**Kick-off: X-ray inspection manipulator**

Our testing service needs an open-frame machine for its shielded rooms. It holds an X-ray tube, a specimen and a flat panel in line and moves them between exposures. We build and maintain our own equipment, five of these a year, so spares should be catalogue items. It is a middle-priced machine: cost counts, but after steadiness.

**Use**
- Specimens up to 100 kg, centre of mass up to 100 mm off the turning axis, turned endlessly for tomography.
- Tube to panel: 0.9 to 2.0 m. Magnification up to 10 for small parts.
- The beam reaches 100 to 400 mm above the specimen's mounting face, and 200 mm to either side of its axis.
- For stitched images the panel covers a field 0.9 m wide and 0.6 m high.
- Any single move takes under 30 s.
- Positions repeat within 0.05 mm across the beam and in height, and within 0.2 mm along it.
- Nothing drops or drifts when power fails or the stop is pressed.

**Room**
- Floor space 4 by 2 m, height 2.5 m, mass under 2 t. The floor is uneven by up to 10 mm.
- Every unit passes a door 1.6 m wide and 2.1 m high.
- Supply: 200 V, three-phase. Door switches keep people out during motion.

**Given equipment**
- Open microfocus tube, 225 kV, 3 mA: about 65 kg with pump and shutter, body 170 mm in diameter. It leans at 60 degrees, nose down, and sends a level beam in a 40 degree cone. The shutter's front lies 92 mm ahead of the focal spot. The high-voltage cable is 30 mm thick and bends at 150 mm or more.
- Panel: 470 x 470 x 35 mm, active area 410 x 410, 11 kg, 35 W. Its electronics need shielding from the beam, and it needs cooling.

# The design

## What the numbers ask for

Three things must line up, and the distances between them set the magnification. The hard load is the specimen: 981 N, 100 mm off its axis, is a 98 N m tipping moment on everything below it. The panel is light, but it must stand still high above the floor.

## Which of the three stands still

| Question | Chosen | Alternative | Why it loses |
|---|---|---|---|
| Fixed member | Tube | Specimen | 65 kg of tube would drag a 30 mm high-voltage cable, hoses and pump leads |
| Specimen support | Bridge on two columns | Arm from one column | With the load 200 mm past the middle the arm reaches 720 mm and sags 0.09 mm; the bridge sags 0.011 mm |
| Travel along the beam | One rack for both frames | A ball screw each | The frames' ranges overlap by 785 mm, so two long screws would lie side by side |
| Bridge lift | One motor, cross shaft | Two motors | If one fails, the bridge racks |

Sag is for 1,265 N (specimen and stage) on the bridge's mid-section, I = 8.3 million mm⁴: FL³/48EI over 900 mm, against FL³/3EI.

So a bed carries a detector tower and a specimen portal on shared rails, with the tube on a stand at one end. The beam runs at 1,610 mm.

## A bed that does not bend under a passing load

Two 150 x 100 x 9 hollow sections carry size 35 profile rails, 1,100 mm apart. Each has six levelling feet at a pitch of 570 mm. A loaded portal of 335 kg, all on one beam, bends it 3,290 x 570³ / (48 x 210,000 x 5.95 million) = 0.010 mm. With feet only at the ends, 2,850 mm apart, the sag would be 125 times that, over 1 mm.

## Lifting the specimen without walling it in

The columns end at 1,022 mm and the platter never goes below 1,145, so work can overhang them. To reach that high, the bridge has deep ends that hang down between the columns.

Each column has a size 25 rail and a 25 x 5 screw. A 14 mm shaft, 862 mm long, joins them through mitre gearboxes. With 1.4 kN on the far screw it carries 1.24 N m and winds up 0.0035 rad, or 0.003 mm of height.

The screws stand 110 mm behind the bridge's middle, where there is room for them. The price is a couple on the blocks: 1.4 kN x 0.11 m plus 75 N m of the specimen's moment, over blocks 120 mm apart, is 1.9 kN each. Size 25 blocks carry that easily: catalogues rate them above 20 kN static.

## A turntable without play

A crossed roller bearing, 35 x 95 x 15, carries spindle and platter. Twice 98 N m over its 66 mm roller circle is 3.0 kN; with the weight that makes 4 kN, against 22.3 kN static. A duplex worm of 45:1 drives it in an oil bath, and peeling a shim takes up wear. A ring encoder reads the spindle directly. Small parts sit in a lever chuck; heavy ones are clamped to a slotted 400 mm table that takes its place.

## Holding the panel high

The tower stands on a cross slide. Its two 60 x 60 x 5 posts have raking braces on the tube's side. The housing carries its own rails, which run in four blocks on the tower's head. The lift screw stands beside the right post, 122 mm off centre; 589 N there gives 72 N m, or 0.9 kN sideways on each pair of blocks.

Two fans cool the panel: 35 W in only 20 m³/h warms the air by 5 K. A 3 mm lead mask covers its electronics. What it lets through at 225 kV must still be worked out and set against the panel's dose limit.

## Seven axes

Moving masses are estimates. Horizontal axes are taken at 0.2 m/s², before seal drag.

| Axis | Needs | Rated |
|---|---|---|
| Tower travel, 330 kg | 66 N | 1,170 N |
| Portal travel, 335 kg | 67 N | 1,170 N |
| Tower cross slide, 175 kg | 35 N | 1,470 N |
| Detector lift, 60 kg | 589 N | 905 N |
| Specimen lift, 220 kg | 2,160 N | 3,260 N |
| Specimen slide, 130 kg | 26 N | 905 N |
| Turntable, 3 kg m² at 0.5 rad/s² | 1.5 N m | 26 N m |

Without power both lifts could sink under their load, and a push could roll either rack-driven frame, so these four motors have brakes.

## Made five times a year

No tooling pays at this volume, so the frames are cut from stock and welded.

| Pieces | Material | Process | What it asks of the shape |
|---|---|---|---|
| Beams, posts, columns, legs | S235 hollow section | Sawn, drilled, welded | Vents in closed tubes |
| Frame plates | S235 | Laser-cut, welded | Ground seats keep 0.5 mm of stock and can stand 1 mm proud |
| Drive plates | S235 | Milled | Oversize holes, to slide the pinion into mesh |
| Boxes, trays, hoods | DC01 | Laser-cut, folded | Open shapes with plain bends |
| Spindle, worm cartridge, trunnions | C45 | Turned | Spindle seats below the flange in one chucking |
| Nut housings, platter, tube clamps | 6061 | Milled or turned | Bores that run right through |
| Junction boards | FR4 | Board line | One pattern for four boxes |

Rails, screws, gears, motors, reducers, bearings, switches and energy chains are bought.

## Cables that follow

Two floor chains lie in a row of trays on the left; further chains serve the saddle, the bridge and the stage. Each main frame has a terminal box. The high-voltage cable never moves, and no bend in it is drawn tighter than 150 mm.

## Putting it together

The bed is levelled first, then rails and rack go on. The carriage follows, then saddle, tower and detector, whose housing is lifted in by two trunnions. The portal's columns stay loose until the bridge has set their distance. With the bridge level, the shaft couplings are clamped, which times both screws. A hand nut under the tube's table sets the beam height, and screws then lock the table's legs.

## Check against the brief

| Target | Verdict |
|---|---|
| 100 kg, 100 mm off axis, endless turning | Met by calculation: 4 kN on the table's bearing against 22.3 kN static, and no cable turns with it |
| Tube to panel 0.9 to 2.0 m | Met: 0.79 to 2.29 m |
| Magnification 10 | Met: 12 at most. At 10 the work must stay within 137 mm of its axis to clear the shutter |
| Beam 100 to 400 mm above the face | Met: 65 to 465 mm over the platter, 50 to 450 mm over the work table |
| 200 mm to either side | Met: 240 and 260 mm |
| Field 0.9 x 0.6 m | Met from 1.62 m between tube and panel; nearer than that, the cone does not fill the field. The panel covers 1.11 x 0.71 m, of which 490 mm lies above the beam and 220 below |
| Moves under 30 s | Met: the longest is the specimen lift, 400 mm at 20 mm/s, 20 s |
| Repeatability | To be tested. Preloaded screws serve width and height; the rack has 0.05 mm backlash, plus its reducer's. That may add 0.15 mm, or 26 arcminutes at the pinion; check its data sheet before ordering |
| No drop or drift | Brakes on four axes; the other screws lie level, and the worm's 4.4 degree lead resists back-driving. To be tested |
| 4 x 2 m, 2.5 m high | Met: 3.53 m, about 1.7 m with the cable loop swept out, 2.23 m with the detector raised |
| Under 2 t | Met by estimate: 1,650 kg |
| Floor uneven by 10 mm | Met: 19 mm of free screw |
| Door 1.6 x 2.1 m | Met: the bed is 1.40 m wide with its trays off |
| 200 V three-phase | Met by the seven motors, 2.0 kW together; the cabinet isn't in the model |
| Door switches | Planned in the stop circuit, not modelled; to be tested with the cabinet |
| Catalogue spares | Met for drives and guides |
| Cost | Not costed; bought parts and shop hours must be priced before release |

**Weak spots still open**
- The travels are driven on one side and have no linear scale, so magnification is calibrated on a test piece. If they don't repeat within 0.2 mm, each needs a scale.
- The slim tower's first mode is estimated at 20 Hz, and 13.5 Hz with the panel at the top. Settling time must be tested.
- Tower and portal can meet. The controller keeps them apart, backed by a switch and buffers. At the portal's far stop, work reaching over 98 mm from its axis can strike the shutter; only the controller guards that, so its limits must be set for each specimen.

design.py (build123d, millimetres) builds the pieces and their assembly, and ends with product, the parts list, where each made piece names the folder of its shop programs. Its other words: bodies: what moves as one, the first standing still; joins: how the copies of a body hold; joints: a tree, each at 0 in the pose drawn; stops: copies that meet at the end of a range; couples: gears, screws, belts and cables; cables: drawn only; order: each copy with the way it comes from, and how far; show: about six seconds of the product at work; carries: the load of its use; yearly: how many are made in a year; spec: the ratings, loads, sizes and flows of such a product; drives: what moves each axis; tools: tool points with their payload. Part 1 of 6:

FILE: design.py
"""Open-frame X-ray inspection manipulator: detector tower, specimen portal and source stand on one bed.

x runs across the track, y along the beam toward the source, z up. Seven servo axes.
"""
import math
from contextlib import contextmanager, nullcontext
from typing import NamedTuple

from build123d import *


X, Y, Z = Vector(1, 0, 0), Vector(0, 1, 0), Vector(0, 0, 1)
SIDES = (-1, 1)  # left, right
ON = (Align.CENTER, Align.CENTER, Align.MIN)
UNDER = (Align.CENTER, Align.CENTER, Align.MAX)

# ------------------------------------------------------------------ standard parts

PITCH = {3: 0.5, 4: 0.7, 5: 0.8, 6: 1, 8: 1.25, 10: 1.5, 12: 1.75, 20: 2.5}  # ISO 261
CLEAR = {3: 3.4, 4: 4.5, 5: 5.5, 6: 6.6, 8: 9, 10: 11, 12: 13.5, 16: 17.5, 20: 22}  # ISO 273
SINK = {3: 6.5, 4: 7.5, 5: 9.5, 6: 11, 8: 14, 10: 18}  # counterbores
CAP_HEAD = {3: (5.5, 2.5), 4: (7, 3), 5: (8.5, 4), 6: (10, 5), 8: (13, 6), 10: (16, 8), 12: (18, 10)}  # ISO 4762: head, key
BUTTON_HEAD = {3: (5.7, 1.65, 2), 4: (7.6, 2.2, 2.5), 5: (9.5, 2.75, 3), 6: (10.5, 3.3, 4), 8: (14, 4.4, 5)}  # ISO 7380: head, height, key
HEX = {4: (7, 3.2), 5: (8, 4.7), 12: (18, 10.8), 20: (30, 18)}  # ISO 4032: across flats, height
LEAD_IN = 0.5
EDGE_BREAK = 0.3  # x 45 degrees on the plates' edges that a hand meets; it is cut but not drawn
GROUND = 0.5  # comes off each ground seat after welding
WELD_FLOAT = 4  # a counterbore that is milled before welding is so much wider; its hole is drilled afterwards
PROUD = 1  # how far a ground seat stands out from the plates beside it


class Guide(NamedTuple):
    """A profile rail and its blocks, ISO 12090."""
    size: int
    width: float
    high: float
    waist: float
    pitch: float
    bolt: int
    bolt_length: int
    sink: float
    height: float
    gap: float
    block_width: float
    block_length: float
    steel: float
    holes: tuple
    deep: float
    pin: int
    grams_mm: float
    block_grams: int


G35 = Guide(35, 34, 29, 25, 80, 8, 30, 12, 55, 7.5, 70, 112, 80, (50, 50), 12, 5, 6.3, 1450)
G25 = Guide(25, 23, 22, 16.6, 60, 6, 25, 9, 40, 5.5, 48, 84, 58, (35, 35), 8, 4, 3.2, 510)
G20 = Guide(20, 20, 17.5, 14.6, 60, 5, 16, 8.5, 30, 4.6, 44, 77.5, 50.5, (36, 32), 6, 3, 2.2, 300)


class BallScrew(NamedTuple):
    """A ball screw with a DIN 69051 nut, and its BK and BF supports."""
    d: int
    lead: int
    nut: float
    flange: float
    flats: float
    circle: float
    nut_bolt: int
    journal: int
    journal_length: float
    tail: int
    lock: float
    drive: float
    drive_length: float
    support_width: float
    centre: float
    crown: float
    fixed: float
    floating: float
    span: float
    rows: float
    bolt: int
    bolt_length: int
    shoulder: float
    housing_width: float
    housing_holes: tuple


B25 = BallScrew(25, 5, 40, 62, 48, 51, 6, 20, 53, 20, 11, 17, 25, 88, 34, 26, 35, 26, 70, 19, 8, 55, 8, 68, (16, 52))
B16 = BallScrew(16, 4, 28, 48, 40, 38, 5, 12, 36, 10, 8, 10, 15, 60, 25, 18, 25, 20, 46, 13, 6, 50, 6, 54, (16, 40))
NUT_LENGTH, NUT_FLANGE, STOP_RING = 50, 10, 10
SCREW_HEIGHT = 34  # of every ball screw over its seat
HOUSING_LENGTH, HOUSING_CHIN, HOUSING_BOLTS_AT = 50, 26, 34
COUPLING_GAP, COUPLING_HUB = 2, 15


class Servo(NamedTuple):
    """An AC servo motor of 3000 rpm with an absolute encoder and a square flange."""
    watts: int
    torque: float
    size: float
    length: float
    pilot: float
    circle: float
    bolt: int
    shaft: float
    reach: float
    brake: bool
    grams: int


M200 = Servo(200, 0.64, 60, 95, 50, 70, 5, 14, 30, False, 1000)
M400 = Servo(400, 1.3, 60, 86, 50, 70, 5, 14, 30, False, 1200)
M200B = Servo(200, 0.64, 60, 125, 50, 70, 5, 14, 30, True, 1400)
M400B = Servo(400, 1.3, 60, 115, 50, 70, 5, 14, 30, True, 1700)
MOTOR_FLANGE, MOTOR_PLUG, MOTOR_ADAPTER, OVERLOAD = 8, 14, 22, 3


class Reducer(NamedTuple):
    """A planetary reducer for a servo with the 60 mm flange."""
    ratio: int
    d: float
    body: float
    length: float
    pilot: float
    circle: float
    bolt: int
    shaft: float
    reach: float
    key: float
    grams: int


R80 = Reducer(20, 80, 60, 95, 60, 70, 6, 20, 48, 6, 2700)
R60 = Reducer(5, 60, 48, 83, 40, 52, 5, 14, 30, 5, 1200)
SWITCH_SIZE, SWITCH_HOLES, SWITCH_SPOT, SWITCH_INSET = (36, 12, 6), (2, 11), 12, 18  # flat inductive switch
SCREW_TRIP, TRAVEL_TRIP = 3, 20  # how far before its stop a switch opens
DOG, DOG_GAP, DOG_ASIDE = (12, 3), 1.5, 22  # the travel switches' steel targets
SHIM = 1  # peeled to bring each ball nut in line with its rails
BUFFER_D, BUFFER_H, BUFFER_STUD = 40, 30, 23
DOG_LENGTH = BUFFER_H + SWITCH_INSET - SWITCH_SPOT + TRAVEL_TRIP
DOG_RISE = SWITCH_SIZE[2] + DOG_GAP + DOG[0] / 2
PILLAR, PILLAR_STUD = 60, 8
END_WASHER = (28, 3)
WASHER = (8.4, 16, 1.6)  # ISO 7089 M8


class Chain(NamedTuple):
    """An energy chain. ways: across, up and diameter of each cable that its end brackets grip."""
    width: float
    high: float
    ways: tuple


FLOOR_CHAIN = Chain(48, 32, ((-12, 0, 16), (12, 0, 14)))  # a power trunk and a signal trunk
CROSS_CHAIN = Chain(40, 24, ((-10, 0, 12), (10, 0, 12)))
LIFT_CHAIN = Chain(50, 30, ((-10, 0, 12), (10, 0, 12)))
STAGE_CHAIN = Chain(44, 24, ((-10, 0, 9), (10, -4, 10), (10, 6, 6)))  # the table's motor, its encoder and the ring encoder
CHAIN_END, CHAIN_END_HOLES, ANCHOR, LONG_ANCHOR = 50, 30, (60, 60, 10), 90  # end brackets and the plates that they are screwed to
SEAL_WAYS = {  # each cable entry is pierced for its own cables (x, y, diameter) and grips them
    "Blank": (),
    "Trunk": ((0, -9, 16), (0, 9, 14)),
    "Loop": ((-8, 0, 12), (8, 0, 12)),
    "Axis": ((0, -7, 10), (-5, 8, 4), (5, 8, 4)),
    "Travel": ((0, -7, 10), (-8, 8, 4), (0, 8, 4), (8, 8, 4)),
    "Saddle": ((-10, -7, 12), (4, -9, 12), (9, 6, 10), (-9, 8, 4), (-2, 12, 4)),
    "Panel": ((-5, -6, 9), (-5, 6, 9), (10, -3, 3), (10, 3, 3)),
    "Stage": ((10, 0, 9), (-3, 0, 10), (-13, 0, 6)),
}


TOWER_TRAVEL = (-1200, 300)
TOWER_CROSS = (-350, 350)
DETECTOR_LIFT = (-5, 295)  # the panel is centred on the beam at 10
PORTAL_TRAVEL = (-1130, 70)  # at its far stop the chuck's lever clears the shutter by 10
SPECIMEN_LIFT = (-325, 75)  # the platter lies 65 to 465 under the beam
SPECIMEN_SLIDE = (-290, 210)

# ------------------------------------------------------------------ bed

BED_Y, DECK_PITCH, DECKS = -1600, 440, 8
BED_LENGTH = DECKS * DECK_PITCH
BEAM, BEAM_X, BEAM_TOP = (150, 100, 9), 545, 130  # tubes: width, height, wall
BED_INNER, BED_OUTER = BEAM_X - BEAM[0] / 2, BEAM_X + BEAM[0] / 2
MEMBER = (100, 100, 9)
DECK_WIDTH, DECK_T, DECK_GAP, DECK_EDGE, DECK_SPAN = 950, 8, 2, 25, 840
STAND_PLATE_T = 15
RAIL_X, FLOOR_RAIL_Y, FLOOR_RAIL = 550, -1330, 2720
PAD, PAD_Y, RACK_SEAT = (60, 20 - GROUND), (-1390, 1480), 40  # the left pad is wider by the seat of the rack
RAIL_Z = BEAM_TOP + PAD[1]
FOOT_Z, FOOT_T = RAIL_Z + G35.height, 20 - GROUND
FOOT_TOP = FOOT_Z + FOOT_T
MODULE, PINION_TEETH, RACK_TEETH, BACKLASH = 2, 20, 382, 0.05
TOOTH_PITCH, PINION_R = math.pi * MODULE, MODULE * PINION_TEETH / 2
RACK_SECTION, RACK_LENGTH, RACK_END, RACK_BOLTS, RACK_BOLT_PITCH, RACK_BOLT_LINE = 24, RACK_TEETH * TOOTH_PITCH, 1390, 12, 210, 12
RACK_BAR, PINION_X, RACK_PINS, RACK_PIN_PITCH = (20, 25), -460, 5, 560
RACK_Z = RAIL_Z + RACK_BAR[1]
PINION_FACE, PINION_Z = 24, FOOT_TOP - R80.reach - 1
PINION_LENGTH = FOOT_TOP - 4 - PINION_Z
LUG, LUG_Z, LUG_Y, LUG_PITCH, LUGS, LUG_HOLES = (70, 110, 20), 60, -1420, 570, 6, (36, 26)
LEVEL_PAD, LEVEL_DIMPLE, LEVEL_SCREW = (64, 20), (22, 3), 100
STOP_POST, STOP_BOLTS, BUFFER_Z = (60, 50, 100), 38, FOOT_Z + FOOT_T / 2
LANES, STOP_PLATE_T, STOP_PLATE_Z = (-640, -692), 25, 52  # the tower's and the portal's inner stop; each frame passes the other's with 12 to spare
TRAY, TRAY_T = (160, 85), 2
TRAY_DRAINS = [(x, s * 200) for x in (-18, -88) for s in SIDES]  # in its floor, beside the chains' lanes
TRAY_X = -BED_OUTER - LUG[0]
INLET_Y, INLET_LENGTH, INLET_PILLARS = 1790, 215, 190  # the closed box of the bed's two sockets
SOCKET, SOCKET_HOLES, SOCKET_CUTOUT, SOCKET_INSERT = (43, 140, 30), (32, 130), (35, 112), 42  # size 24B bulkhead housing, EN 175301-801
CHAIN_X, CHAIN_FIXED_Y, CHAIN_BEND_Y = (-748, -808), (-240, 520), (-600, 350)  # tower, portal

# ------------------------------------------------------------------ cross carriage

CARRIAGE_HALF, CARRIAGE_DEPTH, CARRIAGE_TOP = 590, 180, 530
ARCH_HALF, ARCH_Z, CARRIAGE_WALL, CARRIAGE_TOP_T = 500, 340, 12, 25 - GROUND
CARRIAGE_MID, CHEEK_TOP = CARRIAGE_DEPTH / 2, CARRIAGE_TOP - CARRIAGE_TOP_T
CARRIAGE_FOOT, FOOT_X, CARRIAGE_BLOCKS = (-110, 280), (490, 602), (-42, 222)
TOWER_PINION_Y, STOP_EAR = 232, 50
DRIVE_HALF, DRIVE_BACK, DRIVE_LIP, DRIVE_PLAY = 48, 45, (100, 15), 2  # a travel drive's plate hangs by its lip in a notch of the foot
DRIVE_BOLTS = [(-90, -36), (-90, 10), (-62, -14), (-62, 36)]
FRAME_DOG_Z = FOOT_TOP + 9
PINION_GUARD, PINION_GUARD_TOP = (62, 108, 75), 3  # depth, width, height
ARM, ARM_END, ARM_Y, ARM_Z, CAP_T = (60, 60, 4), -810, 45, 272, 3
GUARD_SIZE, GUARD_Z, GUARD_PACKER, GUARD_HOLES = (150, 90), (470, 567), (100, 22, 8), 70
CROSS_GUTTER = (340, 484)
CROSS_GAUGE, CROSS_RAIL, CROSS_BLOCKS = 142, 1140, (-100, 100)
BRACKET_WIDTH, BRACKET_WALL, BRACKET_FOOT, BRACKET_FOOT_T, BRACKET_HOLES, BRACKET_HOLES_AT = 66, 12, 56, 16, (16, 48), 38

# ------------------------------------------------------------------ tower

SADDLE_HALF, SADDLE_DEPTH, SADDLE_Z, SADDLE_WALL, SADDLE_END_T = 315, 192, (572, 730), 25, 10
SADDLE_FRONT, SADDLE_INSIDE = CARRIAGE_MID - SADDLE_DEPTH / 2, SADDLE_DEPTH - 2 * SADDLE_WALL
RISER, RISER_Z, RISER_BOLTS, SADDLE_FLOOR_T = (280, 50, 30), CARRIAGE_TOP + G25.height, ((-130, 0, 130), 60), 20 - GROUND
SADDLE_FLOOR_Z = RISER_Z + RISER[2]
PORT, PORT_X, PORT_Z = (44, 44), 268, 625
REAR_PORT, CROSS_CHAIN_X = (-225, 678), (-320, -145, 70)  # the chain's fixed end, moving end and bend
GREASE_BLOCK, GREASE_AT, GREASE_WAY = (32, 44, 14), (258, 604), (0, -12)
TOWER_FOOT_T, TOWER_BOLTS, TOWER_DOWELS = 20 - GROUND, (-280, -60, 60, 280), 130
TOWER_Z = SADDLE_Z[1] + TOWER_FOOT_T
POST, POST_X, POST_Y, POST_TOP = (60, 60, 5), 200, 70, 1500
POST_BACK, POST_INNER = POST_Y + POST[1] / 2, POST_X - POST[0] / 2
RUNG, RUNG_Y, RUNG_Z = (30, 40, 3), 55, (895, 1198)
BRACE, BRACE_Y, BRACE_RAKE, BRACE_LENGTH = (50, 50, 4), 145, 9, 420
BRACE_LAND, BRACE_RELIEF, BRACE_RELIEF_R = 2, (40, 30, 6), 6  # the wall that the bevel runs out of is cut back to a land; it lies against the post
HEAD, HEAD_HALF, HEAD_TOP = (50, 50, 4), 275, 1775
HEAD_Y, SILL_Z = POST_BACK - HEAD[1] / 2, POST_TOP + HEAD[0] / 2
WING_X, WING_Z, WING_T = (236, 330), (1500, 1795), 10 - GROUND
EYE_Z, EYE_BOSS = 1395, (32, 12)
SHELF, SHELF_Z, SHELF_BUFFER_Y, BUFFER_NUT = (36, 65, 10), 1300, 145, (36, 14)
LIFT_X, LIFT_SEAT_Y, LIFT_SHOULDER_Z = 122, 70, 1000  # the detector's screw
SEAT_WIDTH, SEAT_T, SEAT_Z = 83, 15 - GROUND, ((RUNG_Z[0] + RUNG[1] / 2, 1060), (1320, 1410))
TOWER_PORT, TOWER_PORT_D = (90, 104), 32  # the lift's leads come up here
TOWER_DUCT_D, DUCT_CLIP, DUCT_CLIP_Z, CLIP_WIDTH = 34, (188, 14), (1010, 1170, 1330), 20
DUCT, DUCT_X, DUCT_Z = (26, 26, 2), (-345, -70), 703
FAN_LEAD, FAN_LOOP_X = 3, (195, 165)  # the fans' leads hang in a loop between a clip on the sill and one on the housing
LEAD_CLIP, LEAD_CLIP_HOLE = (12, 10, 8), 12
FAN_LOOP_DROP = DETECTOR_LIFT[1] / 2 + LEAD_CLIP[1]

# ------------------------------------------------------------------ detector

CASE, CASE_R, CASE_Z, CASE_BACK_T, RIM_T, COVER_T = (660, 590), 30, 1640, 8, 3, 2
DETECTOR_PAD = (30, 8 - GROUND)
CASE_Y = POST_BACK + WING_T + G20.height + DETECTOR_PAD[1]
DETECTOR_RAIL_X, DETECTOR_RAIL, DETECTOR_RAIL_Z, DETECTOR_BLOCKS = 300, 480, 1350, (1685, 1765)
BROW, BROW_HALF = (100, 50, 3), 219
FAN, FAN_T, FAN_HOLES, FAN_BORE, FAN_HUB, FAN_X, FAN_RISE = 120, 25, 105, 116, 42, 146, 5
HOOD, HOOD_DEPTH, HOOD_TAB, HOOD_SCREWS, SHEET_T, GUARD_WIRE = 140, 58, 18, (160, 100), 1.5, 2
TRUNNION, TRUNNION_AT = (55, 45), (270, 255)
TOP_BRACKET, TOP_BRACKET_OUT, TOP_BRACKET_SCREWS = (250, 54), 27, 200
SLOT, SLOT_PLATE, SLOT_SCREWS, GLAND_RISE = (26, 150), (40, 190), 172, (-45, 0)
FLAT_PANEL, FLAT_PANEL_HOLES, PANEL_BAR, PANEL_DROP = (470, 470, 35), (400, 420), (440, 30, 12), 40
WINDOW, MASK, MASK_T, WINDOW_T, WINDOW_FRAME_T, WINDOW_SCREWS = 416, 480, 3, 1, 4, 225
CASE_PILLARS = [(s * x, y) for s in SIDES for x, y in ((200, 260), (270, 40), (270, -250))]
PUSH_BAR, PUSH_BAR_Z, PUSH_BOLTS, PUSH_BOLTS_Z = (60, 12), (1035, 1426), (36, 44), 1390  # its screws straddle the lower panel bar

# ------------------------------------------------------------------ portal

SHOE_Y, PORTAL_BLOCKS, PORTAL_PINION_Y = (925, 1300), (993, 1230), 1248
COLUMN, COLUMN_INNER, COLUMN_FRONT, COLUMN_TOP = (75, 125, 6), 520 - GROUND, 935, 1022
COLUMN_BACK, COLUMN_OUTER = COLUMN_FRONT + COLUMN[1], COLUMN_INNER + COLUMN[0]
COLUMN_FOOT_T, COLUMN_FOOT_END, COLUMN_BOLTS = 15 - GROUND, 1195, [(502, 945), (502, 1060), (582, 1085), (582, 1170)]
COLUMN_Z = FOOT_TOP + COLUMN_FOOT_T
FIN_X, FIN_T, FIN_END, FIN_TOP = 535, 20 - GROUND, 1188, 930
LIFT_RAIL_Y, LIFT_RAIL, LIFT_RAIL_Z, LIFT_BLOCKS, LIFT_PAD = 1010, 660, 350, (770, 890), (40, 15 - GROUND)
JACK_Y, SHAFT_Z = 1140, 838
JACK_X = FIN_X - SCREW_HEIGHT
MITRE_BOX, MITRE_HOLES, SHAFT_D, MITRE_STUB, SHAFT_KEY = 2 * SCREW_HEIGHT, 54, 14, 34, 5
JACK_LENGTH = SPECIMEN_LIFT[1] - SPECIMEN_LIFT[0] + NUT_FLANGE + HOUSING_LENGTH + 2 * STOP_RING
JACK_SHOULDER_Z, JACK_STOP = SHAFT_Z - MITRE_BOX / 2 - JACK_LENGTH, (40, 54)  # each screw ends in its gearbox, whose hub is its floating bearing
TIE, TIE_SOCKET, TIE_FLANGE, TIE_CIRCLE = (27, 3), 27.2, (66, 10), 52
TIE_HALF, SHAFT_HALF, TIE_SET_SCREW = JACK_X - MITRE_BOX / 2 - PILLAR, JACK_X - MITRE_BOX / 2 - MITRE_STUB - COUPLING_GAP, 16
PORTAL_ARM_Y, PORTAL_ARM_T, PORTAL_ARM_Z, PORTAL_ARM_END = 985, 20, (188, 248, 310), -850
MOTOR_LEAD, SENSOR_LEAD, BEND = 10, 4, 3.25  # diameters, and the least bend in diameters
TIE_LEAD_OFF, CABLE_TIES = (TIE[0] + MOTOR_LEAD) / 2, (-300, 0, 300)  # the lift motor's lead is tied along the tube
LIFT_CHAIN_X, LIFT_CHAIN_R, LIFT_CHAIN_Z = -495, 60, (865, 970, 1075)  # its fixed end, moving end and bend

# ------------------------------------------------------------------ bridge

BRIDGE_HALF, BRIDGE_FRONT, BRIDGE_DEPTH, BRIDGE_TOP, BRIDGE_FOOT = 450, 965, 130, 1230, 735
BRIDGE_MID = BRIDGE_FRONT + BRIDGE_DEPTH / 2
SOFFIT_Z, SOFFIT_HALF, TOE_X, SOFFIT_R = 1100, 325, 395, 15
BRIDGE_WALL, BRIDGE_END_T, LINER_T, TOP_BAR, TROUGH_Z, TROUGH_T = 8, 15 - GROUND, 5, (30, 25 - GROUND), 1160, 15 - GROUND
BRIDGE_INSIDE = BRIDGE_DEPTH - 2 * BRIDGE_WALL
SLIDE_T, SLIDE_TAIL, SLIDE_BOLTS = 15, (1178, 682, 724), ((987, 1073), (830, 1060, 1185))
SLIDE_SINK = 6.5  # the heads of the blocks' screws stay under the face that bears on the bridge
STAGE_GAUGE, STAGE_RAIL, STAGE_RAIL_X, STAGE_BLOCKS, STAGE_SHOULDER_X = 100, 840, -390, (-56, 200), 208
GUTTER, GUTTER_X, GUTTER_Z, GUTTER_SCREWS, GUTTER_SCREW_Z = (75, 16, 45), (-330, 430), 1146, (40, 380, 720), 34
CLEAT, CLEAT_HOLES, CLEAT_EAR, RIBBON = (20, 38), 36, 4, (10, 26)  # a cleat round three cables side by side
RIBBON_Y, RISER_TURN_Z = BRIDGE_FRONT - 32, 1126
GUTTER_SLOT, GUTTER_SLOT_AT = (110, 40), 268  # the cables come up through it
STAGE_CHAIN_X = (45, 10, 250)  # its fixed end, moving end and bend

# ------------------------------------------------------------------ specimen stage

TABLE_X, STAGE_PLATE, STAGE_X = 30, (330, 160, 15 - GROUND), 72
STAGE_Z = BRIDGE_TOP + G20.height
GEAR_CASE, GEAR_CASE_TOP, LID_T = (200, 150, 9), 1415, 25
WORM_HALF = GEAR_CASE[1] / 2 - GROUND  # to the case's ground sides
GEAR_CASE_Z = STAGE_Z + STAGE_PLATE[2]
WORM_MODULE, WHEEL_TEETH, WORM_D, WORM_Z, WORM_JOURNAL = 2, 45, 26, 1350, 12.01  # journals k5
WORM_X = TABLE_X + (WORM_MODULE * WHEEL_TEETH + WORM_D) / 2
WHEEL_FACE, WHEEL_HUB, WHEEL_BORE, WHEEL_KEY = 16, (-12, 22), 20, (6, 28)
WORM_END, WORM_KEY, WORM_LENGTH, WORM_NECK, WORM_BACKLASH = 9, 3, 32, 18, 0.01
WORM_LEAD = math.pi * WORM_MODULE
WORM_BEARING, THRUST_BEARING = (12, 24, 6), (12, 32, 10)  # a floating 6901 in front and a preloaded pair of 7201 behind
# The worm is a duplex one: its thread thickens toward the back, so that peeling the cartridge's shim sets the backlash and takes up wear.
CARTRIDGE, CARTRIDGE_FLANGE, CARTRIDGE_LIP, WORM_SHIM = (40, 18), (70, 8), (26, 4), 2
CAP_GAP = 0.3  # under the cap's flange, so that its spigot always bears on the outer rings
BEARING_CAP, CAP_SPIGOT, CAP_POCKET, CAP_CIRCLE = 13, 2 + CAP_GAP, (26, 11), 56
WORM_SHOULDERS = (GEAR_CASE[2] - GROUND - WORM_HALF, WORM_HALF + WORM_SHIM - CARTRIDGE[1] + CARTRIDGE_LIP[1])
OIL_PLUG, OIL_PLUG_X, OIL_PLUG_Z = (10, 8, 14, 3), 20, (1286, 1365)  # DIN 908 M10 x 1, to drain and to fill to its level
SLEW, SLEW_CIRCLES, SLEW_SEAT = (35, 95, 15), (45, 66, 83), 5  # crossed roller bearing
SLEW_Z = GEAR_CASE_TOP + LID_T - SLEW_SEAT
SPINDLE_Z, SPINDLE_D, SPINDLE_FLANGE, SPIGOT = SLEW_Z + SLEW[2], 30, (56, 8), (20, 5)
PLATTER, PLATTER_GRID, PLATTER_PINS = (130, 12), 25, (8, 76)  # 20 H7 centre, two 8 H7 pin holes, M6 grid
WORK_TABLE, WORK_SLOTS, WORK_SLOT, WORK_TABLE_Y = (400, 15), 8, (100, 14, 130), -1380  # for heavy work, in place of the chuck
PLATTER_TOP = SPINDLE_Z + SPINDLE_FLANGE[1] + PLATTER[1]
ENCODER, ENCODER_CIRCLE, ENCODER_POCKET, ENCODER_PORT = (72, 16), 62, (74, 10), (6.5, 6)
CUP, CUP_RECESS, CUP_BORE, CUP_CIRCLE, SHAFT_SEAL = (94, 19), (76, 8), 40, 85, (47, 7)  # walls the encoder off from the gears
ANGLE_BOX, ANGLE_BOX_HOLES, ANGLE_BOX_NECK, ANGLE_RATIO = (100, 110, 80), (76, 86), 60, 2

# ------------------------------------------------------------------ source stand

STAND, STAND_Y, LEG, LEG_TOP = 320, 1660, (50, 50, 4), 1545
LEG_PITCH, STAND_Z = STAND - LEG[0], BEAM_TOP + STAND_PLATE_T
TAB, TAB_OUT, TAB_BOLT = (100, 64, 10), 18, 48
STAND_RAIL, STAND_RAIL_Z = (32, 50, 3), (195, 712)
STUB, STUB_LENGTH, CLAMP_Z, CLAMP_PITCH, CLAMP_STRIP = (40, 40, 4), 300, 1440, 120, (24, 150, 8)
TOP_Z, TOP_T, TOP_SIZE, SKIRT = 1620, 12, (340, 360), (68, 4)
ROD_Y, ROD_LENGTH, ROD_SHELF, HAND_NUT, HAND_NUT_THREAD = 1565, 960, (200, 95, 10), (90, 14, 36, 62), 30
JACK_BEARING, TOMMY = (20, 35, 10), (8, 20)  # 51104, and holes for a tommy bar
ROD_SHELF_Z = STAND_RAIL_Z[1] + STAND_RAIL[1] / 2
MOUNT_HALF, MOUNT_Y, MOUNT_Z, MOUNT_T, STUD_LENGTH = 110, (1482, 1662), 1658, 12, 70
MOUNT_STUDS = [(x, y) for x in (-65, 65) for y in (1500, 1642)]
SPOT, TUBE_LEAN, TUBE_D, TUBE_LENGTH = (0, 1290, 1610), 60, 170, 520
SLOPE_OFF, SLOPE_SPAN, CLAMP_AT, CLAMP_T, CLAMP_SLIT, CLAMP_BOLTS, CLAMP_EAR = 125, (200, 390), (240, 330), 20, 2, (20, 55), 112
CLAMP_FOOT, CLAMP_FOOT_SCREW, TUBE_COLLAR = 70, 97, (190, 10)  # the collar lies on the upper clamp
PUMP_AT, PUMP_D, PUMP_Z, CHAMBER_Z = (25, -56), 94, (115, 265), 410  # from the focal spot
PUMP_FLANGE, PUMP_CIRCLE, PUMP_RING, PUMP_SPIGOT = (130, 12), 110, (66, 95, 4), (70, 2)  # DN63 ISO-F, ISO 1609
PUMP_RECESS = PUMP_SPIGOT[1] + 0.5
STOP_BUTTON_Z, STOP_BUTTON, STOP_BUTTON_HOLES = 1168, (68, 53), 54
SERVICES = ("Service plug", "Hose coupling", "Hose coupling", "Service plug", "Service plug", "Hose coupling")  # tube control, coolant out and back, pump, stop button, fore-vacuum

# ------------------------------------------------------------------ terminal boxes

BOX_WIDTH, BOX_TALL, BOX_SHORT, BOX_PILLARS = 110, 160, 110, 84
BOX_DEPTH = PILLAR + SHEET_T
ENTRY_D, ENTRY_X, ENTRY_Z, ENTRY_RIM, BACK_ENTRY = 40, 26, 32, (46, 2), (28, -48)
BOARD, BOARD_HOLES, BOARD_STANDOFF, STANDOFF_D = (76, 66, 1.6), (66, 24), 8, 4.2
SWITCH_PLUGS, FAN_PLUGS, PLUG_Z = ((13, -24), (26, -24), (13, 24), (26, 24)), ((-10, -24), (1, -24)), 15
EARTH_AT, EARTH_LUG, BED_EARTH_Y, STAND_EARTH_Z = (-14, -43), (10, 1, 15), 1468, (300, 1280)  # ring: diameter, thickness, reach
EARTH_BARREL, BOND_BARREL = 4.5, 6
TERMINALS, TERMINAL_EARS, BOARD_PILLAR = (58, 36, 24), 3, 15


# ------------------------------------------------------------------ frames and screw patterns

def frame(origin, x=X, z=Z):
    return Plane(origin, x, z).location


def facing(x, y, z):
    """Upright, with its own z toward the viewer."""
    return frame((x, y, z), X, -Y)


def sideways(x, y, z):
    """Upright, with its own z to the right."""
    return frame((x, y, z), Y, X)


def grid(dx, dy, x=0, y=0):
    return [(x + i * dx / 2, y + j * dy / 2) for i in (SIDES if dx else (0,)) for j in (SIDES if dy else (0,))]


def circle(d, angles=(45, 135, 225, 315)):
    return [(d / 2 * math.cos(math.radians(a)), d / 2 * math.sin(math.radians(a))) for a in angles]


class Screws(NamedTuple):
    """Like screws: spots lie on the tapped face, z toward the heads, which bear grip above it."""
    d: int
    length: int
    grip: float
    spots: list
    kind: str


def screws(d, length, grip, faces, points=((0, 0),), kind="Screw"):
    faces = faces if isinstance(faces, list) else [faces]
    return Screws(d, length, grip, [face * Pos(x, y) for face in faces for x, y in points], kind)


class Track:
    """A pair of rails with their blocks. Each rail starts at its seat's origin and runs along its x."""

    def __init__(self, name, guide, length, seats, stations, bolt_length, grip):
        self.name, self.guide, self.length, self.seats = name, guide, length, seats
        self.holes = [((k + 0.5) * guide.pitch, 0) for k in range(round(length / guide.pitch))]
        self.blocks = [[seat * Pos(s, 0) for s in stations] for seat in seats]
        self.rail_screws = [screws(guide.bolt, guide.bolt_length, guide.high - guide.sink, seat, self.holes) for seat in seats]
        datum = [(x + guide.pitch / 2, (guide.width + guide.pin) / 2) for x, _ in self.holes[:-1:3]]  # a rail is pushed against these pins; its mate follows the blocks
        self.pins = [screws(guide.pin, 2 * guide.pin + 2, guide.pin, seat, datum, "Dowel") for seat in seats]
        self.block_screws = [screws(guide.bolt, bolt_length, grip, [b * Pos(0, 0, guide.height) for b in row], grid(*guide.holes)) for row in self.blocks]


class Feed:
    """A ball screw on a seat, whose origin lies under the fixed shoulder and whose x runs along the screw."""

    def __init__(self, name, screw, seat, stroke, reach, plate, motor=None, roll=0, spare=0):
        self.name, self.screw, self.seat, self.reach, self.motor = name, screw, seat, reach - SHIM, motor
        self.length = stroke[1] - stroke[0] + NUT_FLANGE + HOUSING_LENGTH + 2 * (STOP_RING + spare)
        self.axis = seat * sideways(0, 0, SCREW_HEIGHT)
        self.far = self.axis * Pos(0, 0, self.length)
        self.nut = self.axis * Pos(0, 0, spare + STOP_RING + NUT_FLANGE - stroke[0])
        grip = SCREW_HEIGHT + screw.shoulder
        self.fixed_screws = screws(screw.bolt, screw.bolt_length, grip, seat, grid(screw.rows, screw.span, -screw.fixed / 2))
        self.floating_screws = screws(screw.bolt, screw.bolt_length, grip, seat, grid(0, screw.span, self.length + screw.floating / 2))
        self.nut_screws = screws(screw.nut_bolt, 20, NUT_FLANGE, self.nut * Rot(0, 180, 0), circle(screw.circle, NUT_ANGLES))
        self.shim = self.nut * frame((0, self.reach, HOUSING_BOLTS_AT), Z, Y)
        self.housing_screws = screws(6, plate[1], plate[0] + SHIM, self.shim, grid(*screw.housing_holes))
        inset = spare + STOP_RING + SCREW_TRIP + SWITCH_SPOT  # the switches sense the nut housing's chin
        self.switches = [seat * Pos(inset + NUT_FLANGE, 0), seat * Pos(self.length - inset, 0) * Rot(0, 0, 180)]
        self.switch_screws = [switch_screws(place) for place in self.switches]
        if motor:
            back = screw.journal_length + screw.drive_length + COUPLING_GAP + motor.reach
            self.coupling = self.axis * Pos(0, 0, motor.reach - back)
            self.flange = self.axis * Pos(0, 0, -back) * Rot(0, 180, 0) * Rot(0, 0, roll)
            self.motor_screws = motor_screws(motor, self.flange)
            self.bracket = seat * Pos(-back, 0)
            self.bracket_screws = screws(6, 30, BRACKET_FOOT_T, self.bracket, grid(*BRACKET_HOLES, BRACKET_HOLES_AT))


class Enclosure:
    """A closed terminal box on a wall. seals: the kind of seal in each entry, and how far it is turned."""

    def __init__(self, name, length, place, seals, pillars=BOX_PILLARS):
        self.name, self.length, self.place, self.seals = name, length, place, {k: kind for k, (kind, _) in seals.items()}
        posts = grid(0, pillars)
        self.pillars = screws(5, PILLAR_STUD, SHEET_T, place, posts, "Pillar")
        self.lid_screws = screws(5, 10, SHEET_T, place * Pos(0, 0, BOX_DEPTH), posts, "Button screw")
        self.board_pillars = screws(3, 6, BOARD[2], place * Pos(0, 0, BOARD_STANDOFF), grid(*BOARD_HOLES), "Board pillar")
        self.terminals = place * Pos(0, 0, BOARD_STANDOFF + BOARD[2] + BOARD_PILLAR)
        self.terminal_screws = screws(3, 8, TERMINAL_EARS, self.terminals, grid(*BOARD_HOLES))
        self.earth = place * Pos(*EARTH_AT, SHEET_T)
        self.earth_screw = screws(5, 10, SHEET_T + EARTH_LUG[1], place, [EARTH_AT])
        walls = [frame((x, s * (length / 2 - SHEET_T), ENTRY_Z), X, Y * s) for s in SIDES for x in (-ENTRY_X, ENTRY_X)] + [Pos(*BACK_ENTRY, SHEET_T) * FLIP]
        self.entries = {k: walls[k] * Rot(0, 0, turn) for k, (_, turn) in seals.items()}


class Loop:
    """An energy chain between its fixed and its moving end bracket. The fixed one's x points to the bend, whose centre lies at bend along it."""

    def __init__(self, name, chain, fixed, moving, bend):
        self.name, self.chain, self.ends = name, chain, (fixed, moving)
        self.toward, self.across = ((fixed * Pos(axis)).position - fixed.position for axis in (X, Y))
        self.bend = bend * sum(self.toward)
        self.screws = [screws(5, 5 * math.ceil((chain.high + 8) / 5), chain.high, end, grid(CHAIN_END_HOLES, 0)) for end in self.ends]
        self.radius = self.lane(0, 0)[1][3]
        self.length = math.pi * self.radius + sum(self.bend - end.position.dot(self.toward) - CHAIN_END / 2 for end in self.ends)

    def lane(self, across, up, inset=0):
        """For one cable: its place in the fixed bracket, the two corners of the bend, and its place in the moving bracket."""
        middles = [(end * Pos(0, 0, self.chain.high / 2)).position + self.across * across + self.toward * inset for end in self.ends]
        inward = (middles[1] - middles[0]).cross(self.toward).cross(self.toward) / -2
        start, end = (middle + inward.normalized() * up * -s for middle, s in zip(middles, SIDES))
        radius = inward.length - up
        first, second = ((*(p + self.toward * (self.bend + radius - p.dot(self.toward))), radius) for p in (start, end))
        return tuple(start), first, second, tuple(end)


def motor_screws(motor, flange):
    return screws(motor.bolt, 16, MOTOR_FLANGE, flange, circle(motor.circle))


def gutter_screws(place):
    return screws(6, 10, COVER_T, place * facing(0, 0, GUTTER_SCREW_Z), [(x, 0) for x in GUTTER_SCREWS], "Button screw")


def dog_screws(places):
    return screws(5, 65, DOG_LENGTH, places)


def buffer_studs(places):
    return screws(8, BUFFER_STUD, 0, places)


def earth_screws(places):
    return screws(5, 10, EARTH_LUG[1], places)


def switch_screws(places):
    return screws(3, 8, 3, places, [(x, 0) for x in SWITCH_HOLES])


NUT_ANGLES, EIGHT = (0, 45, 135, 180, 225, 315), [22.5 + 45 * k for k in range(8)]
FLIP = Rot(180, 0, 0)

# bed
MEMBER_Y = [BED_Y + MEMBER[0] / 2] + [BED_Y + k * DECK_PITCH for k in range(1, DECKS)] + [BED_Y + BED_LENGTH - MEMBER[0] / 2]
AT_MEMBERS = [sideways(-BED_INNER, y, BEAM_TOP - MEMBER[1] / 2) for y in MEMBER_Y]
AT_DECKS = [Pos(0, BED_Y + (k + 0.5) * DECK_PITCH, BEAM_TOP) for k in range(DECKS)]
DECK_HOLES = grid(DECK_SPAN, DECK_PITCH - 2 * DECK_EDGE)
DECK_SCREWS = screws(8, 16, DECK_T, AT_DECKS[:-1], DECK_HOLES, "Button screw")
STAND_PLATE_SCREWS = screws(8, 25, STAND_PLATE_T, AT_DECKS[-1], DECK_HOLES)
AT_PADS = [Pos(s * RAIL_X, PAD_Y[0], BEAM_TOP) for s in SIDES]
FLOOR_SEATS = [frame((s * RAIL_X, FLOOR_RAIL_Y, RAIL_Z), Y) for s in SIDES]
TOWER_TRACK = Track("Floor", G35, FLOOR_RAIL, FLOOR_SEATS, [y - FLOOR_RAIL_Y for y in CARRIAGE_BLOCKS], 20, FOOT_T - 10)
PORTAL_TRACK = Track("Floor", G35, FLOOR_RAIL, FLOOR_SEATS, [y - FLOOR_RAIL_Y for y in PORTAL_BLOCKS], 20, FOOT_T - 10)
AT_RACK = frame((PINION_X - PINION_R, RACK_END, RACK_Z), -Y)
AT_RACK_BAR = AT_RACK * Pos(0, MODULE - RACK_SECTION + RACK_BAR[0] / 2, -RACK_BAR[1])
RACK_DOWELS = screws(G35.pin, 45, 33, AT_RACK * Pos(0, MODULE - RACK_SECTION - G35.pin / 2, -RACK_BAR[1]),
                     [(RACK_LENGTH / 2 + (k - (RACK_PINS - 1) / 2) * RACK_PIN_PITCH, 0) for k in range(RACK_PINS)], "Dowel")  # bar and rack lie against them
RACK_SCREWS = screws(6, 55, 17 + RACK_BAR[1], AT_RACK * Pos(0, 0, -RACK_BAR[1]), [(RACK_LENGTH / 2 + (k - (RACK_BOLTS - 1) / 2) * RACK_BOLT_PITCH, -RACK_BOLT_LINE) for k in range(RACK_BOLTS)])
STOP_SETBACK = BUFFER_H + STOP_POST[1] / 2
AT_STOP_POSTS = [[frame((s * RAIL_X, CARRIAGE_FOOT[0] + TOWER_TRAVEL[0] - STOP_SETBACK, RAIL_Z), -X),
                  Pos(s * RAIL_X, SHOE_Y[1] + PORTAL_TRAVEL[1] + STOP_SETBACK, RAIL_Z)] for s in SIDES]
STOP_SCREWS = [screws(8, 100, STOP_POST[2] - 12, row, grid(STOP_BOLTS, 0)) for row in AT_STOP_POSTS]
POST_BUFFER = facing(0, -STOP_POST[1] / 2, BUFFER_Z - RAIL_Z)
POST_DOGS = [facing(s * DOG_ASIDE, -STOP_POST[1] / 2, FOOT_TOP + DOG_RISE - RAIL_Z) for s in SIDES]
LANE_Y = (CARRIAGE_FOOT[1] + TOWER_TRAVEL[1] + BUFFER_H, PORTAL_ARM_Y + PORTAL_TRAVEL[0] - BUFFER_H)
AT_LANE_BUFFERS = [facing(LANES[0], LANE_Y[0], BUFFER_Z), frame((LANES[1], LANE_Y[1], BUFFER_Z), X, Y)]
LANE_DOG_X = [lane - 14 for lane in LANES]
AT_LANE_DOGS = [facing(LANE_DOG_X[0], LANE_Y[0], FOOT_Z - DOG_RISE), frame((LANE_DOG_X[1], LANE_Y[1], PORTAL_ARM_Z[0] - DOG_RISE), X, Y)]
AT_DOGS = [post * dog for post, dog in zip(AT_STOP_POSTS[0], POST_DOGS[::-1])] + AT_LANE_DOGS
AT_BED_EARTH = frame((RAIL_X, BED_EARTH_Y, RAIL_Z), -Y)
AT_STOP_PLATES = [facing(-BED_OUTER, LANE_Y[0] + STOP_PLATE_T, STOP_PLATE_Z), facing(-BED_OUTER, LANE_Y[1], STOP_PLATE_Z)]
AT_LUGS = [[frame((s * BED_OUTER, LUG_Y + k * LUG_PITCH, LUG_Z), X * s) for k in range(LUGS)] for s in SIDES]
AT_TRAYS = [Pos(TRAY_X, LUG_Y + (k + 0.5) * LUG_PITCH, 0) for k in range(LUGS - 1)]
TRAY_SCREWS = screws(6, 12, TRAY_T, [t * frame((0, 0, LUG_Z + LUG[2] / 2), Y, -X) for t in AT_TRAYS], grid(LUG_PITCH - 30, 0), "Button screw")
INLET_BOX = Enclosure("Inlet", INLET_LENGTH, frame((-BED_OUTER, INLET_Y, BEAM_TOP - BEAM[1] / 2), Z, -X), {0: ("Trunk", 180), 1: ("Trunk", 180)}, INLET_PILLARS)
AT_BEAMS = [frame((s * BEAM_X, BED_Y, BEAM_TOP - BEAM[1] / 2), X, Y) for s in SIDES]
AT_SOCKETS = [INLET_BOX.place * Pos(s * ENTRY_X, 0, BOX_DEPTH + SHEET_T) for s in SIDES]
SOCKET_SCREWS = screws(4, 12, 4, AT_SOCKETS, grid(*SOCKET_HOLES))
FLOOR_LOOPS = [Loop(name, FLOOR_CHAIN, frame((x, fixed, TRAY_T + ANCHOR[2]), -Y), frame((x, *moving), -Y), bend) for name, x, fixed, bend, moving in zip(
    ("Tower", "Portal"), CHAIN_X, CHAIN_FIXED_Y, CHAIN_BEND_Y, ((ARM_Y, ARM_Z + ARM[1] / 2 + ANCHOR[2]), (PORTAL_ARM_Y - ANCHOR[0] / 2, BUFFER_Z - FLOOR_CHAIN.high / 2)))]
AT_WORK_TABLE = Pos(0, WORK_TABLE_Y, BEAM_TOP + DECK_T + WORK_TABLE[1]) * FLIP  # stowed face down on the near end of the deck
WORK_TABLE_PINS = screws(PLATTER_PINS[0], 20, 8, AT_WORK_TABLE * FLIP, grid(PLATTER_PINS[1], 0), "Dowel")

# travel drives
AT_REDUCERS = [Pos(PINION_X, y, FOOT_TOP) for y in (TOWER_PINION_Y, PORTAL_PINION_Y)]  # both upright and alike
REDUCER_SCREWS = [screws(6, 25, FOOT_T - 7, r * FLIP, circle(R80.circle)) for r in AT_REDUCERS]  # sunk, to clear the rack by 6
DRIVE_SCREWS = [screws(8, 30, DRIVE_LIP[1] + WASHER[2], r, DRIVE_BOLTS) for r in AT_REDUCERS]
FRAME_SWITCH = frame((PINION_X - DRIVE_LIP[0], CARRIAGE_FOOT[1] - SWITCH_INSET, FRAME_DOG_Z), -Y, -X)  # opens before tower and portal meet
AT_FRAME_DOG = facing(PINION_X - DRIVE_LIP[0] - DOG_RISE, SHOE_Y[0], FRAME_DOG_Z)
PINION_GUARD_SCREWS = [screws(5, 10, COVER_T, r * sideways(DRIVE_HALF, 0, -FOOT_T / 2), grid(24, 0), "Button screw") for r in AT_REDUCERS]

# cross carriage
VENT_D, FOOT_VENTS = 9, grid(0, 120)
AT_CARRIAGE_FEET = [Pos(s * RAIL_X, CARRIAGE_MID, FOOT_Z) for s in SIDES]
AT_CHEEKS = [facing(0, y, FOOT_TOP) for y in (CARRIAGE_WALL, CARRIAGE_DEPTH)]
AT_CARRIAGE_ENDS = [sideways(x, CARRIAGE_MID, FOOT_TOP) for x in (-CARRIAGE_HALF, CARRIAGE_HALF - CARRIAGE_WALL)]
AT_CARRIAGE_TOP = Pos(0, CARRIAGE_MID, CHEEK_TOP)
AT_FOOT_BUFFERS = [frame((s * RAIL_X, CARRIAGE_FOOT[1], BUFFER_Z), X, Y) for s in SIDES]  # between carriage and portal
AT_GUARD = Pos(CARRIAGE_HALF, CARRIAGE_DEPTH + GUARD_PACKER[2], GUARD_Z[0])
AT_GUARD_PACKER = frame((CARRIAGE_HALF - GUARD_SIZE[0] / 2, CARRIAGE_DEPTH, CHEEK_TOP + CARRIAGE_TOP_T / 2), X, Y)
GUARD_SCREWS = screws(6, 20, CAP_T + GUARD_PACKER[2], AT_GUARD_PACKER, grid(GUARD_HOLES, 0), "Button screw")
CROSS_TRACK = Track("Cross", G25, CROSS_RAIL, [Pos(-CROSS_RAIL / 2, CARRIAGE_MID + s * CROSS_GAUGE / 2, CARRIAGE_TOP) for s in SIDES],
                    [x + CROSS_RAIL / 2 for x in CROSS_BLOCKS], 30, 23)
CROSS_SHOULDER_X, CROSS_OVERRUN = -360, 40  # spare thread at each end, under the stop sleeves
CROSS_FEED = Feed("Cross", B25, Pos(CROSS_SHOULDER_X, CARRIAGE_MID, CARRIAGE_TOP), TOWER_CROSS,
                  SADDLE_FLOOR_Z - CARRIAGE_TOP - SCREW_HEIGHT, (SADDLE_FLOOR_T, 35), M400, 90, CROSS_OVERRUN)
TOP_VENTS = [(CROSS_SHOULDER_X + x, 0) for x in (-B25.fixed / 2, CROSS_FEED.length + B25.floating / 2)]  # under the screw's supports
CARRIAGE_SWITCHES = [frame((-RAIL_X - DOG_ASIDE, CARRIAGE_FOOT[0] + SWITCH_INSET, FOOT_TOP), Y), frame((LANE_DOG_X[0], CARRIAGE_FOOT[1] - SWITCH_INSET, FOOT_Z), -Y, -Z)]
CARRIAGE_BOX = Enclosure("Dark", BOX_SHORT, frame((-CARRIAGE_HALF, CARRIAGE_MID - 20, 400), -Y, -X),
                         {0: ("Trunk", 0), 1: ("Travel", 0), 2: ("Loop", 0), 3: ("Axis", 180)})
AT_CROSS_GUTTER = frame((CROSS_GUTTER[0], CARRIAGE_DEPTH, CROSS_GUTTER[1]), -X)
CROSS_GUTTER_FIXING = gutter_screws(AT_CROSS_GUTTER)
CROSS_LANE = SADDLE_FRONT + SADDLE_DEPTH + ANCHOR[1] / 2
CROSS_LOOP = Loop("Cross", CROSS_CHAIN, Pos(CROSS_CHAIN_X[0], CROSS_LANE, CROSS_GUTTER[1] + COVER_T),
                  Pos(CROSS_CHAIN_X[1], CROSS_LANE, REAR_PORT[1] - CROSS_CHAIN.high / 2), CROSS_CHAIN_X[2])

# tower
AT_RISERS = [frame((0, CARRIAGE_MID + s * CROSS_GAUGE / 2, RISER_Z), X * -s) for s in SIDES]
AT_SADDLE_FLOOR = Pos(0, CARRIAGE_MID, SADDLE_FLOOR_Z)
RISER_SCREWS = [screws(8, 35, SADDLE_FLOOR_T, AT_SADDLE_FLOOR, [(x, s * RISER_BOLTS[1]) for x in RISER_BOLTS[0]]) for s in SIDES]
AT_SADDLE_WALLS = [facing(0, SADDLE_FRONT + y, SADDLE_Z[0]) for y in (SADDLE_WALL, SADDLE_DEPTH)]
AT_TOWER_FOOT = Pos(0, CARRIAGE_MID, SADDLE_Z[1])
WALL_MID = (SADDLE_DEPTH - SADDLE_WALL) / 2
TOWER_SCREWS = [screws(12, 40, TOWER_FOOT_T, AT_TOWER_FOOT, [(x, s * WALL_MID) for x in TOWER_BOLTS]) for s in SIDES]
TOWER_PINS = screws(10, 36, 18, AT_TOWER_FOOT, grid(2 * TOWER_DOWELS, 0, 0, -WALL_MID), "Dowel")
AT_POSTS = [frame((s * POST_X, POST_Y, TOWER_Z), X * s) for s in SIDES]
AT_DUCT_CLIPS = [facing(DUCT_CLIP[0], POST_Y - POST[1] / 2, z) for z in DUCT_CLIP_Z]
CLIP_SCREWS = screws(5, 10, 4, AT_DUCT_CLIPS, kind="Button screw")
AT_BRACES = [Pos(s * POST_X, BRACE_Y, TOWER_Z) * Rot(BRACE_RAKE, 0, 0) for s in SIDES]
BRACE_LAND_Z = TOWER_Z + (BRACE_Y - POST_BACK - BRACE_LAND - (BRACE[1] / 2 - BRACE[2]) / math.cos(math.radians(BRACE_RAKE))) / math.tan(math.radians(BRACE_RAKE))
AT_BRACE_RELIEF = AT_BRACES[1].inverse() * frame((POST_X, POST_BACK, BRACE_LAND_Z + BRACE_RELIEF[1] / 2), X, Y)
AT_SILL = frame((0, HEAD_Y, SILL_Z), Z, X)

AT_WINGS = [facing(s * sum(WING_X) / 2, POST_BACK + WING_T, WING_Z[0]) for s in SIDES]
AT_EYE_BOSSES = [frame((s * (POST_X + POST[0] / 2), POST_Y, EYE_Z), Z, X * s) for s in SIDES]
AT_SEATS = [facing(POST_INNER, LIFT_SEAT_Y, z[0]) for z in SEAT_Z]
DETECTOR_FEED = Feed("Detector", B16, frame((LIFT_X, LIFT_SEAT_Y, LIFT_SHOULDER_Z), Z, Y), DETECTOR_LIFT,
                     CASE_Y - PUSH_BAR[1] - LIFT_SEAT_Y - SCREW_HEIGHT, (PUSH_BAR[1], 25), M200B, -90)
TOWER_BOX = Enclosure("Tower", BOX_TALL, facing(10, SADDLE_FRONT, 652) * Rot(0, 0, 180), {1: ("Panel", 0), 4: ("Saddle", 0)})
AT_DUCT = sideways(DUCT_X[0], SADDLE_FRONT - DUCT[0] / 2, DUCT_Z)
DUCT_SCREWS = screws(5, 10, DUCT[2], facing(sum(DUCT_X) / 2, SADDLE_FRONT, DUCT_Z), grid(80, 0), "Button screw")
AT_GREASE_BLOCK = facing(GREASE_AT[0], SADDLE_FRONT, GREASE_AT[1])
GREASE_SCREWS = screws(4, 20, GREASE_BLOCK[2], AT_GREASE_BLOCK, grid(20, 0))

# detector: its own z points toward the source, its own y up
AT_CASE = frame((0, CASE_Y, CASE_Z), -X, Y)
CASE_REAR, CASE_FLOOR = facing(0, CASE_Y, CASE_Z), AT_CASE * Pos(0, 0, CASE_BACK_T)
AT_COVER = CASE_FLOOR * Pos(0, 0, PILLAR)
DETECTOR_TRACK = Track("Detector", G20, DETECTOR_RAIL, [frame((s * DETECTOR_RAIL_X, CASE_Y - DETECTOR_PAD[1], DETECTOR_RAIL_Z), Z, -Y) for s in SIDES],
                       [z - DETECTOR_RAIL_Z for z in DETECTOR_BLOCKS], 10, WING_T - 5)
AT_HOODS = [CASE_REAR * Pos(s * FAN_X, FAN_RISE) for s in SIDES]
AT_FANS = [h * Pos(0, 0, HOOD_DEPTH - SHEET_T) * FLIP for h in AT_HOODS]
HOOD_FIXING = screws(4, 8, SHEET_T, AT_HOODS, grid(*HOOD_SCREWS), "Button screw")
FAN_SCREWS = [screws(4, 35, FAN_T + SHEET_T + GUARD_WIRE, f * Pos(0, 0, FAN_T) * FLIP, grid(FAN_HOLES, FAN_HOLES), "Button screw") for f in AT_FANS]
AT_TRUNNIONS = [CASE_REAR * Pos(s * TRUNNION_AT[0], TRUNNION_AT[1]) for s in SIDES]
TRUNNION_SCREWS = screws(8, 45, TRUNNION[1] - 8, AT_TRUNNIONS)
AT_TOP_BRACKET = Pos(0, CASE_Y, CASE_Z + CASE[1] / 2)
TOP_BRACKET_FIXING = screws(4, 8, COVER_T, AT_TOP_BRACKET, grid(TOP_BRACKET_SCREWS, 0, 0, CASE_BACK_T / 2), "Button screw")
AT_SLOT_PLATES = [frame((s * CASE[0] / 2, CASE_Y + CASE_BACK_T + PILLAR / 2, CASE_Z), Y * s, X * s) for s in SIDES]
SLOT_FIXING = [screws(3, 6, CAP_T, p, grid(0, SLOT_SCREWS), "Button screw") for p in AT_SLOT_PLATES]
AT_FLAT_PANEL = CASE_FLOOR * Pos(0, -PANEL_DROP, PANEL_BAR[2])
FLAT_PANEL_SCREWS = screws(5, 30, CASE_BACK_T + PANEL_BAR[2], AT_FLAT_PANEL * FLIP, grid(*FLAT_PANEL_HOLES), "Button screw")
COVER_PILLARS = screws(5, PILLAR_STUD, 0, CASE_FLOOR, CASE_PILLARS, "Pillar")
COVER_SCREWS = screws(5, 10, COVER_T, AT_COVER, CASE_PILLARS, "Button screw")
WINDOW_HOLES = [(i * WINDOW_SCREWS, j * WINDOW_SCREWS) for i in (-1, 0, 1) for j in (-1, 0, 1) if i or j]
AT_WINDOW, AT_WINDOW_FRAME = AT_COVER * Pos(0, -PANEL_DROP, -WINDOW_T), AT_COVER * Pos(0, -PANEL_DROP, -WINDOW_T - WINDOW_FRAME_T)
WINDOW_FIXING = screws(4, 8, COVER_T + WINDOW_T, AT_WINDOW, WINDOW_HOLES, "Button screw")
AT_PUSH_BAR = facing(LIFT_X, CASE_Y, PUSH_BAR_Z[0])
PUSH_SCREWS = screws(6, 20, PUSH_BAR[1], facing(LIFT_X, CASE_Y, PUSH_BOLTS_Z), grid(*PUSH_BOLTS))
AT_LEAD_CLIPS = [frame((FAN_LOOP_X[0], POST_BACK, SILL_Z), X, Y), facing(FAN_LOOP_X[1], CASE_Y, SILL_Z)]  # on the tower, on the housing
LEAD_CLIP_SCREWS = [screws(4, 10, CLEAT_EAR, clip, [(LEAD_CLIP_HOLE, 0)], "Button screw") for clip in AT_LEAD_CLIPS]

# portal
AT_SHOES = [Pos(s * RAIL_X, SHOE_Y[0], FOOT_Z) for s in SIDES]
AT_COLUMN_FEET = [p * Pos(0, 0, FOOT_T) for p in AT_SHOES]
COLUMN_SCREWS = [screws(10, 30, COLUMN_FOOT_T, Pos(0, 0, FOOT_TOP), [(s * x, y) for x, y in COLUMN_BOLTS]) for s in SIDES]
AT_COLUMNS = [Pos(s * (COLUMN_INNER + COLUMN[0] / 2), COLUMN_FRONT + COLUMN[1] / 2, COLUMN_Z) for s in SIDES]
AT_FINS = [sideways(x, COLUMN_BACK, COLUMN_Z) for x in (-FIN_X - FIN_T, FIN_X)]
LIFT_TRACK = Track("Lift", G25, LIFT_RAIL, [frame((s * (COLUMN_INNER - LIFT_PAD[1]), LIFT_RAIL_Y, LIFT_RAIL_Z), Z, X * -s) for s in SIDES],
                   [z - LIFT_RAIL_Z for z in LIFT_BLOCKS], 16, SLIDE_T - SLIDE_SINK)
LIFT_FEEDS = [Feed("Lift", B25, frame((s * FIN_X, JACK_Y, JACK_SHOULDER_Z), Z, X * -s), SPECIMEN_LIFT,
                   JACK_X - BRIDGE_HALF - SLIDE_T, (SLIDE_T, 30)) for s in SIDES]
AT_MITRE_BOXES = [frame((s * JACK_X, JACK_Y, SHAFT_Z), X * s, Z * s) for s in SIDES]  # the left one is inverted, so both screws turn alike
MITRE_SCREWS = [screws(6, 30, FIN_T, b * sideways(MITRE_BOX / 2, 0, 0), grid(MITRE_HOLES, MITRE_HOLES)) for b in AT_MITRE_BOXES]
AT_MITRE_FACES = [b * frame((-MITRE_BOX / 2, 0, 0), Y, -X) for b in AT_MITRE_BOXES]
AT_TIE_FLANGES = [f * Pos(0, 0, PILLAR) for f in AT_MITRE_FACES]
TIE_PILLARS = [screws(5, PILLAR_STUD, 0, f, circle(TIE_CIRCLE), "Pillar") for f in AT_MITRE_FACES]
TIE_SCREWS = [screws(5, 20, TIE_FLANGE[1], f, circle(TIE_CIRCLE)) for f in AT_TIE_FLANGES]
TIE_SET_SEAT = frame((0, TIE[0] / 2, TIE_FLANGE[1] / 2), X, Y)
AT_CROSS_SHAFT = frame((0, JACK_Y, SHAFT_Z), -Z, X)
AT_LIFT_REDUCER = Pos(JACK_X, JACK_Y, SHAFT_Z + MITRE_BOX / 2)
LIFT_REDUCER_SCREWS = screws(5, 70, MITRE_BOX - 6, AT_LIFT_REDUCER * FLIP, circle(R60.circle))
PORTAL_SWITCHES = [frame((-RAIL_X - DOG_ASIDE, SHOE_Y[1] - SWITCH_INSET, FOOT_TOP), -Y),
                   frame((LANE_DOG_X[1] - SWITCH_SPOT, PORTAL_ARM_Y + PORTAL_ARM_T / 2, PORTAL_ARM_Z[0]), -X, -Z)]
AT_PORTAL_ARM = facing(-COLUMN_OUTER, PORTAL_ARM_Y + PORTAL_ARM_T, PORTAL_ARM_Z[0])
PORTAL_BOX = Enclosure("Dark", BOX_SHORT, frame((-COLUMN_OUTER, COLUMN_FRONT + COLUMN[1] / 2, 580), -Y, -X),
                       {0: ("Trunk", 180), 1: ("Axis", 0), 2: ("Axis", 180), 3: ("Loop", 0)})
LIFT_LOOP = Loop("Lift", LIFT_CHAIN, *[frame((LIFT_CHAIN_X + s * (LIFT_CHAIN_R + LIFT_CHAIN.high / 2), COLUMN_FRONT - ANCHOR[1] / 2, z), Z, X * -s)
                                       for s, z in zip(SIDES, LIFT_CHAIN_Z)], LIFT_CHAIN_Z[2])

# bridge
AT_BRIDGE_CHEEKS = [facing(0, BRIDGE_FRONT + y, BRIDGE_FOOT) for y in (BRIDGE_WALL, BRIDGE_DEPTH)]
AT_BRIDGE_ENDS = [frame((s * (BRIDGE_HALF - BRIDGE_END_T), BRIDGE_MID, BRIDGE_FOOT), Y * s, X * s) for s in SIDES]
AT_SLIDES = [sideways(x, BRIDGE_MID, BRIDGE_FOOT) for x in (-BRIDGE_HALF - SLIDE_T, BRIDGE_HALF)]
SLIDE_SCREWS = [screws(8, 20, 7, [frame((s * BRIDGE_HALF, y, z), Y, X * s) for y in SLIDE_BOLTS[0] for z in SLIDE_BOLTS[1]]) for s in SIDES]
AT_TOP_BARS = [Pos(0, BRIDGE_MID + s * STAGE_GAUGE / 2, BRIDGE_TOP - TOP_BAR[1]) for s in SIDES]
AT_TROUGH = Pos(0, BRIDGE_MID, TROUGH_Z - TROUGH_T)
STAGE_TRACK = Track("Stage", G20, STAGE_RAIL, [Pos(STAGE_RAIL_X, BRIDGE_MID + s * STAGE_GAUGE / 2, BRIDGE_TOP) for s in SIDES],
                    [x - STAGE_RAIL_X for x in STAGE_BLOCKS], 20, STAGE_PLATE[2])
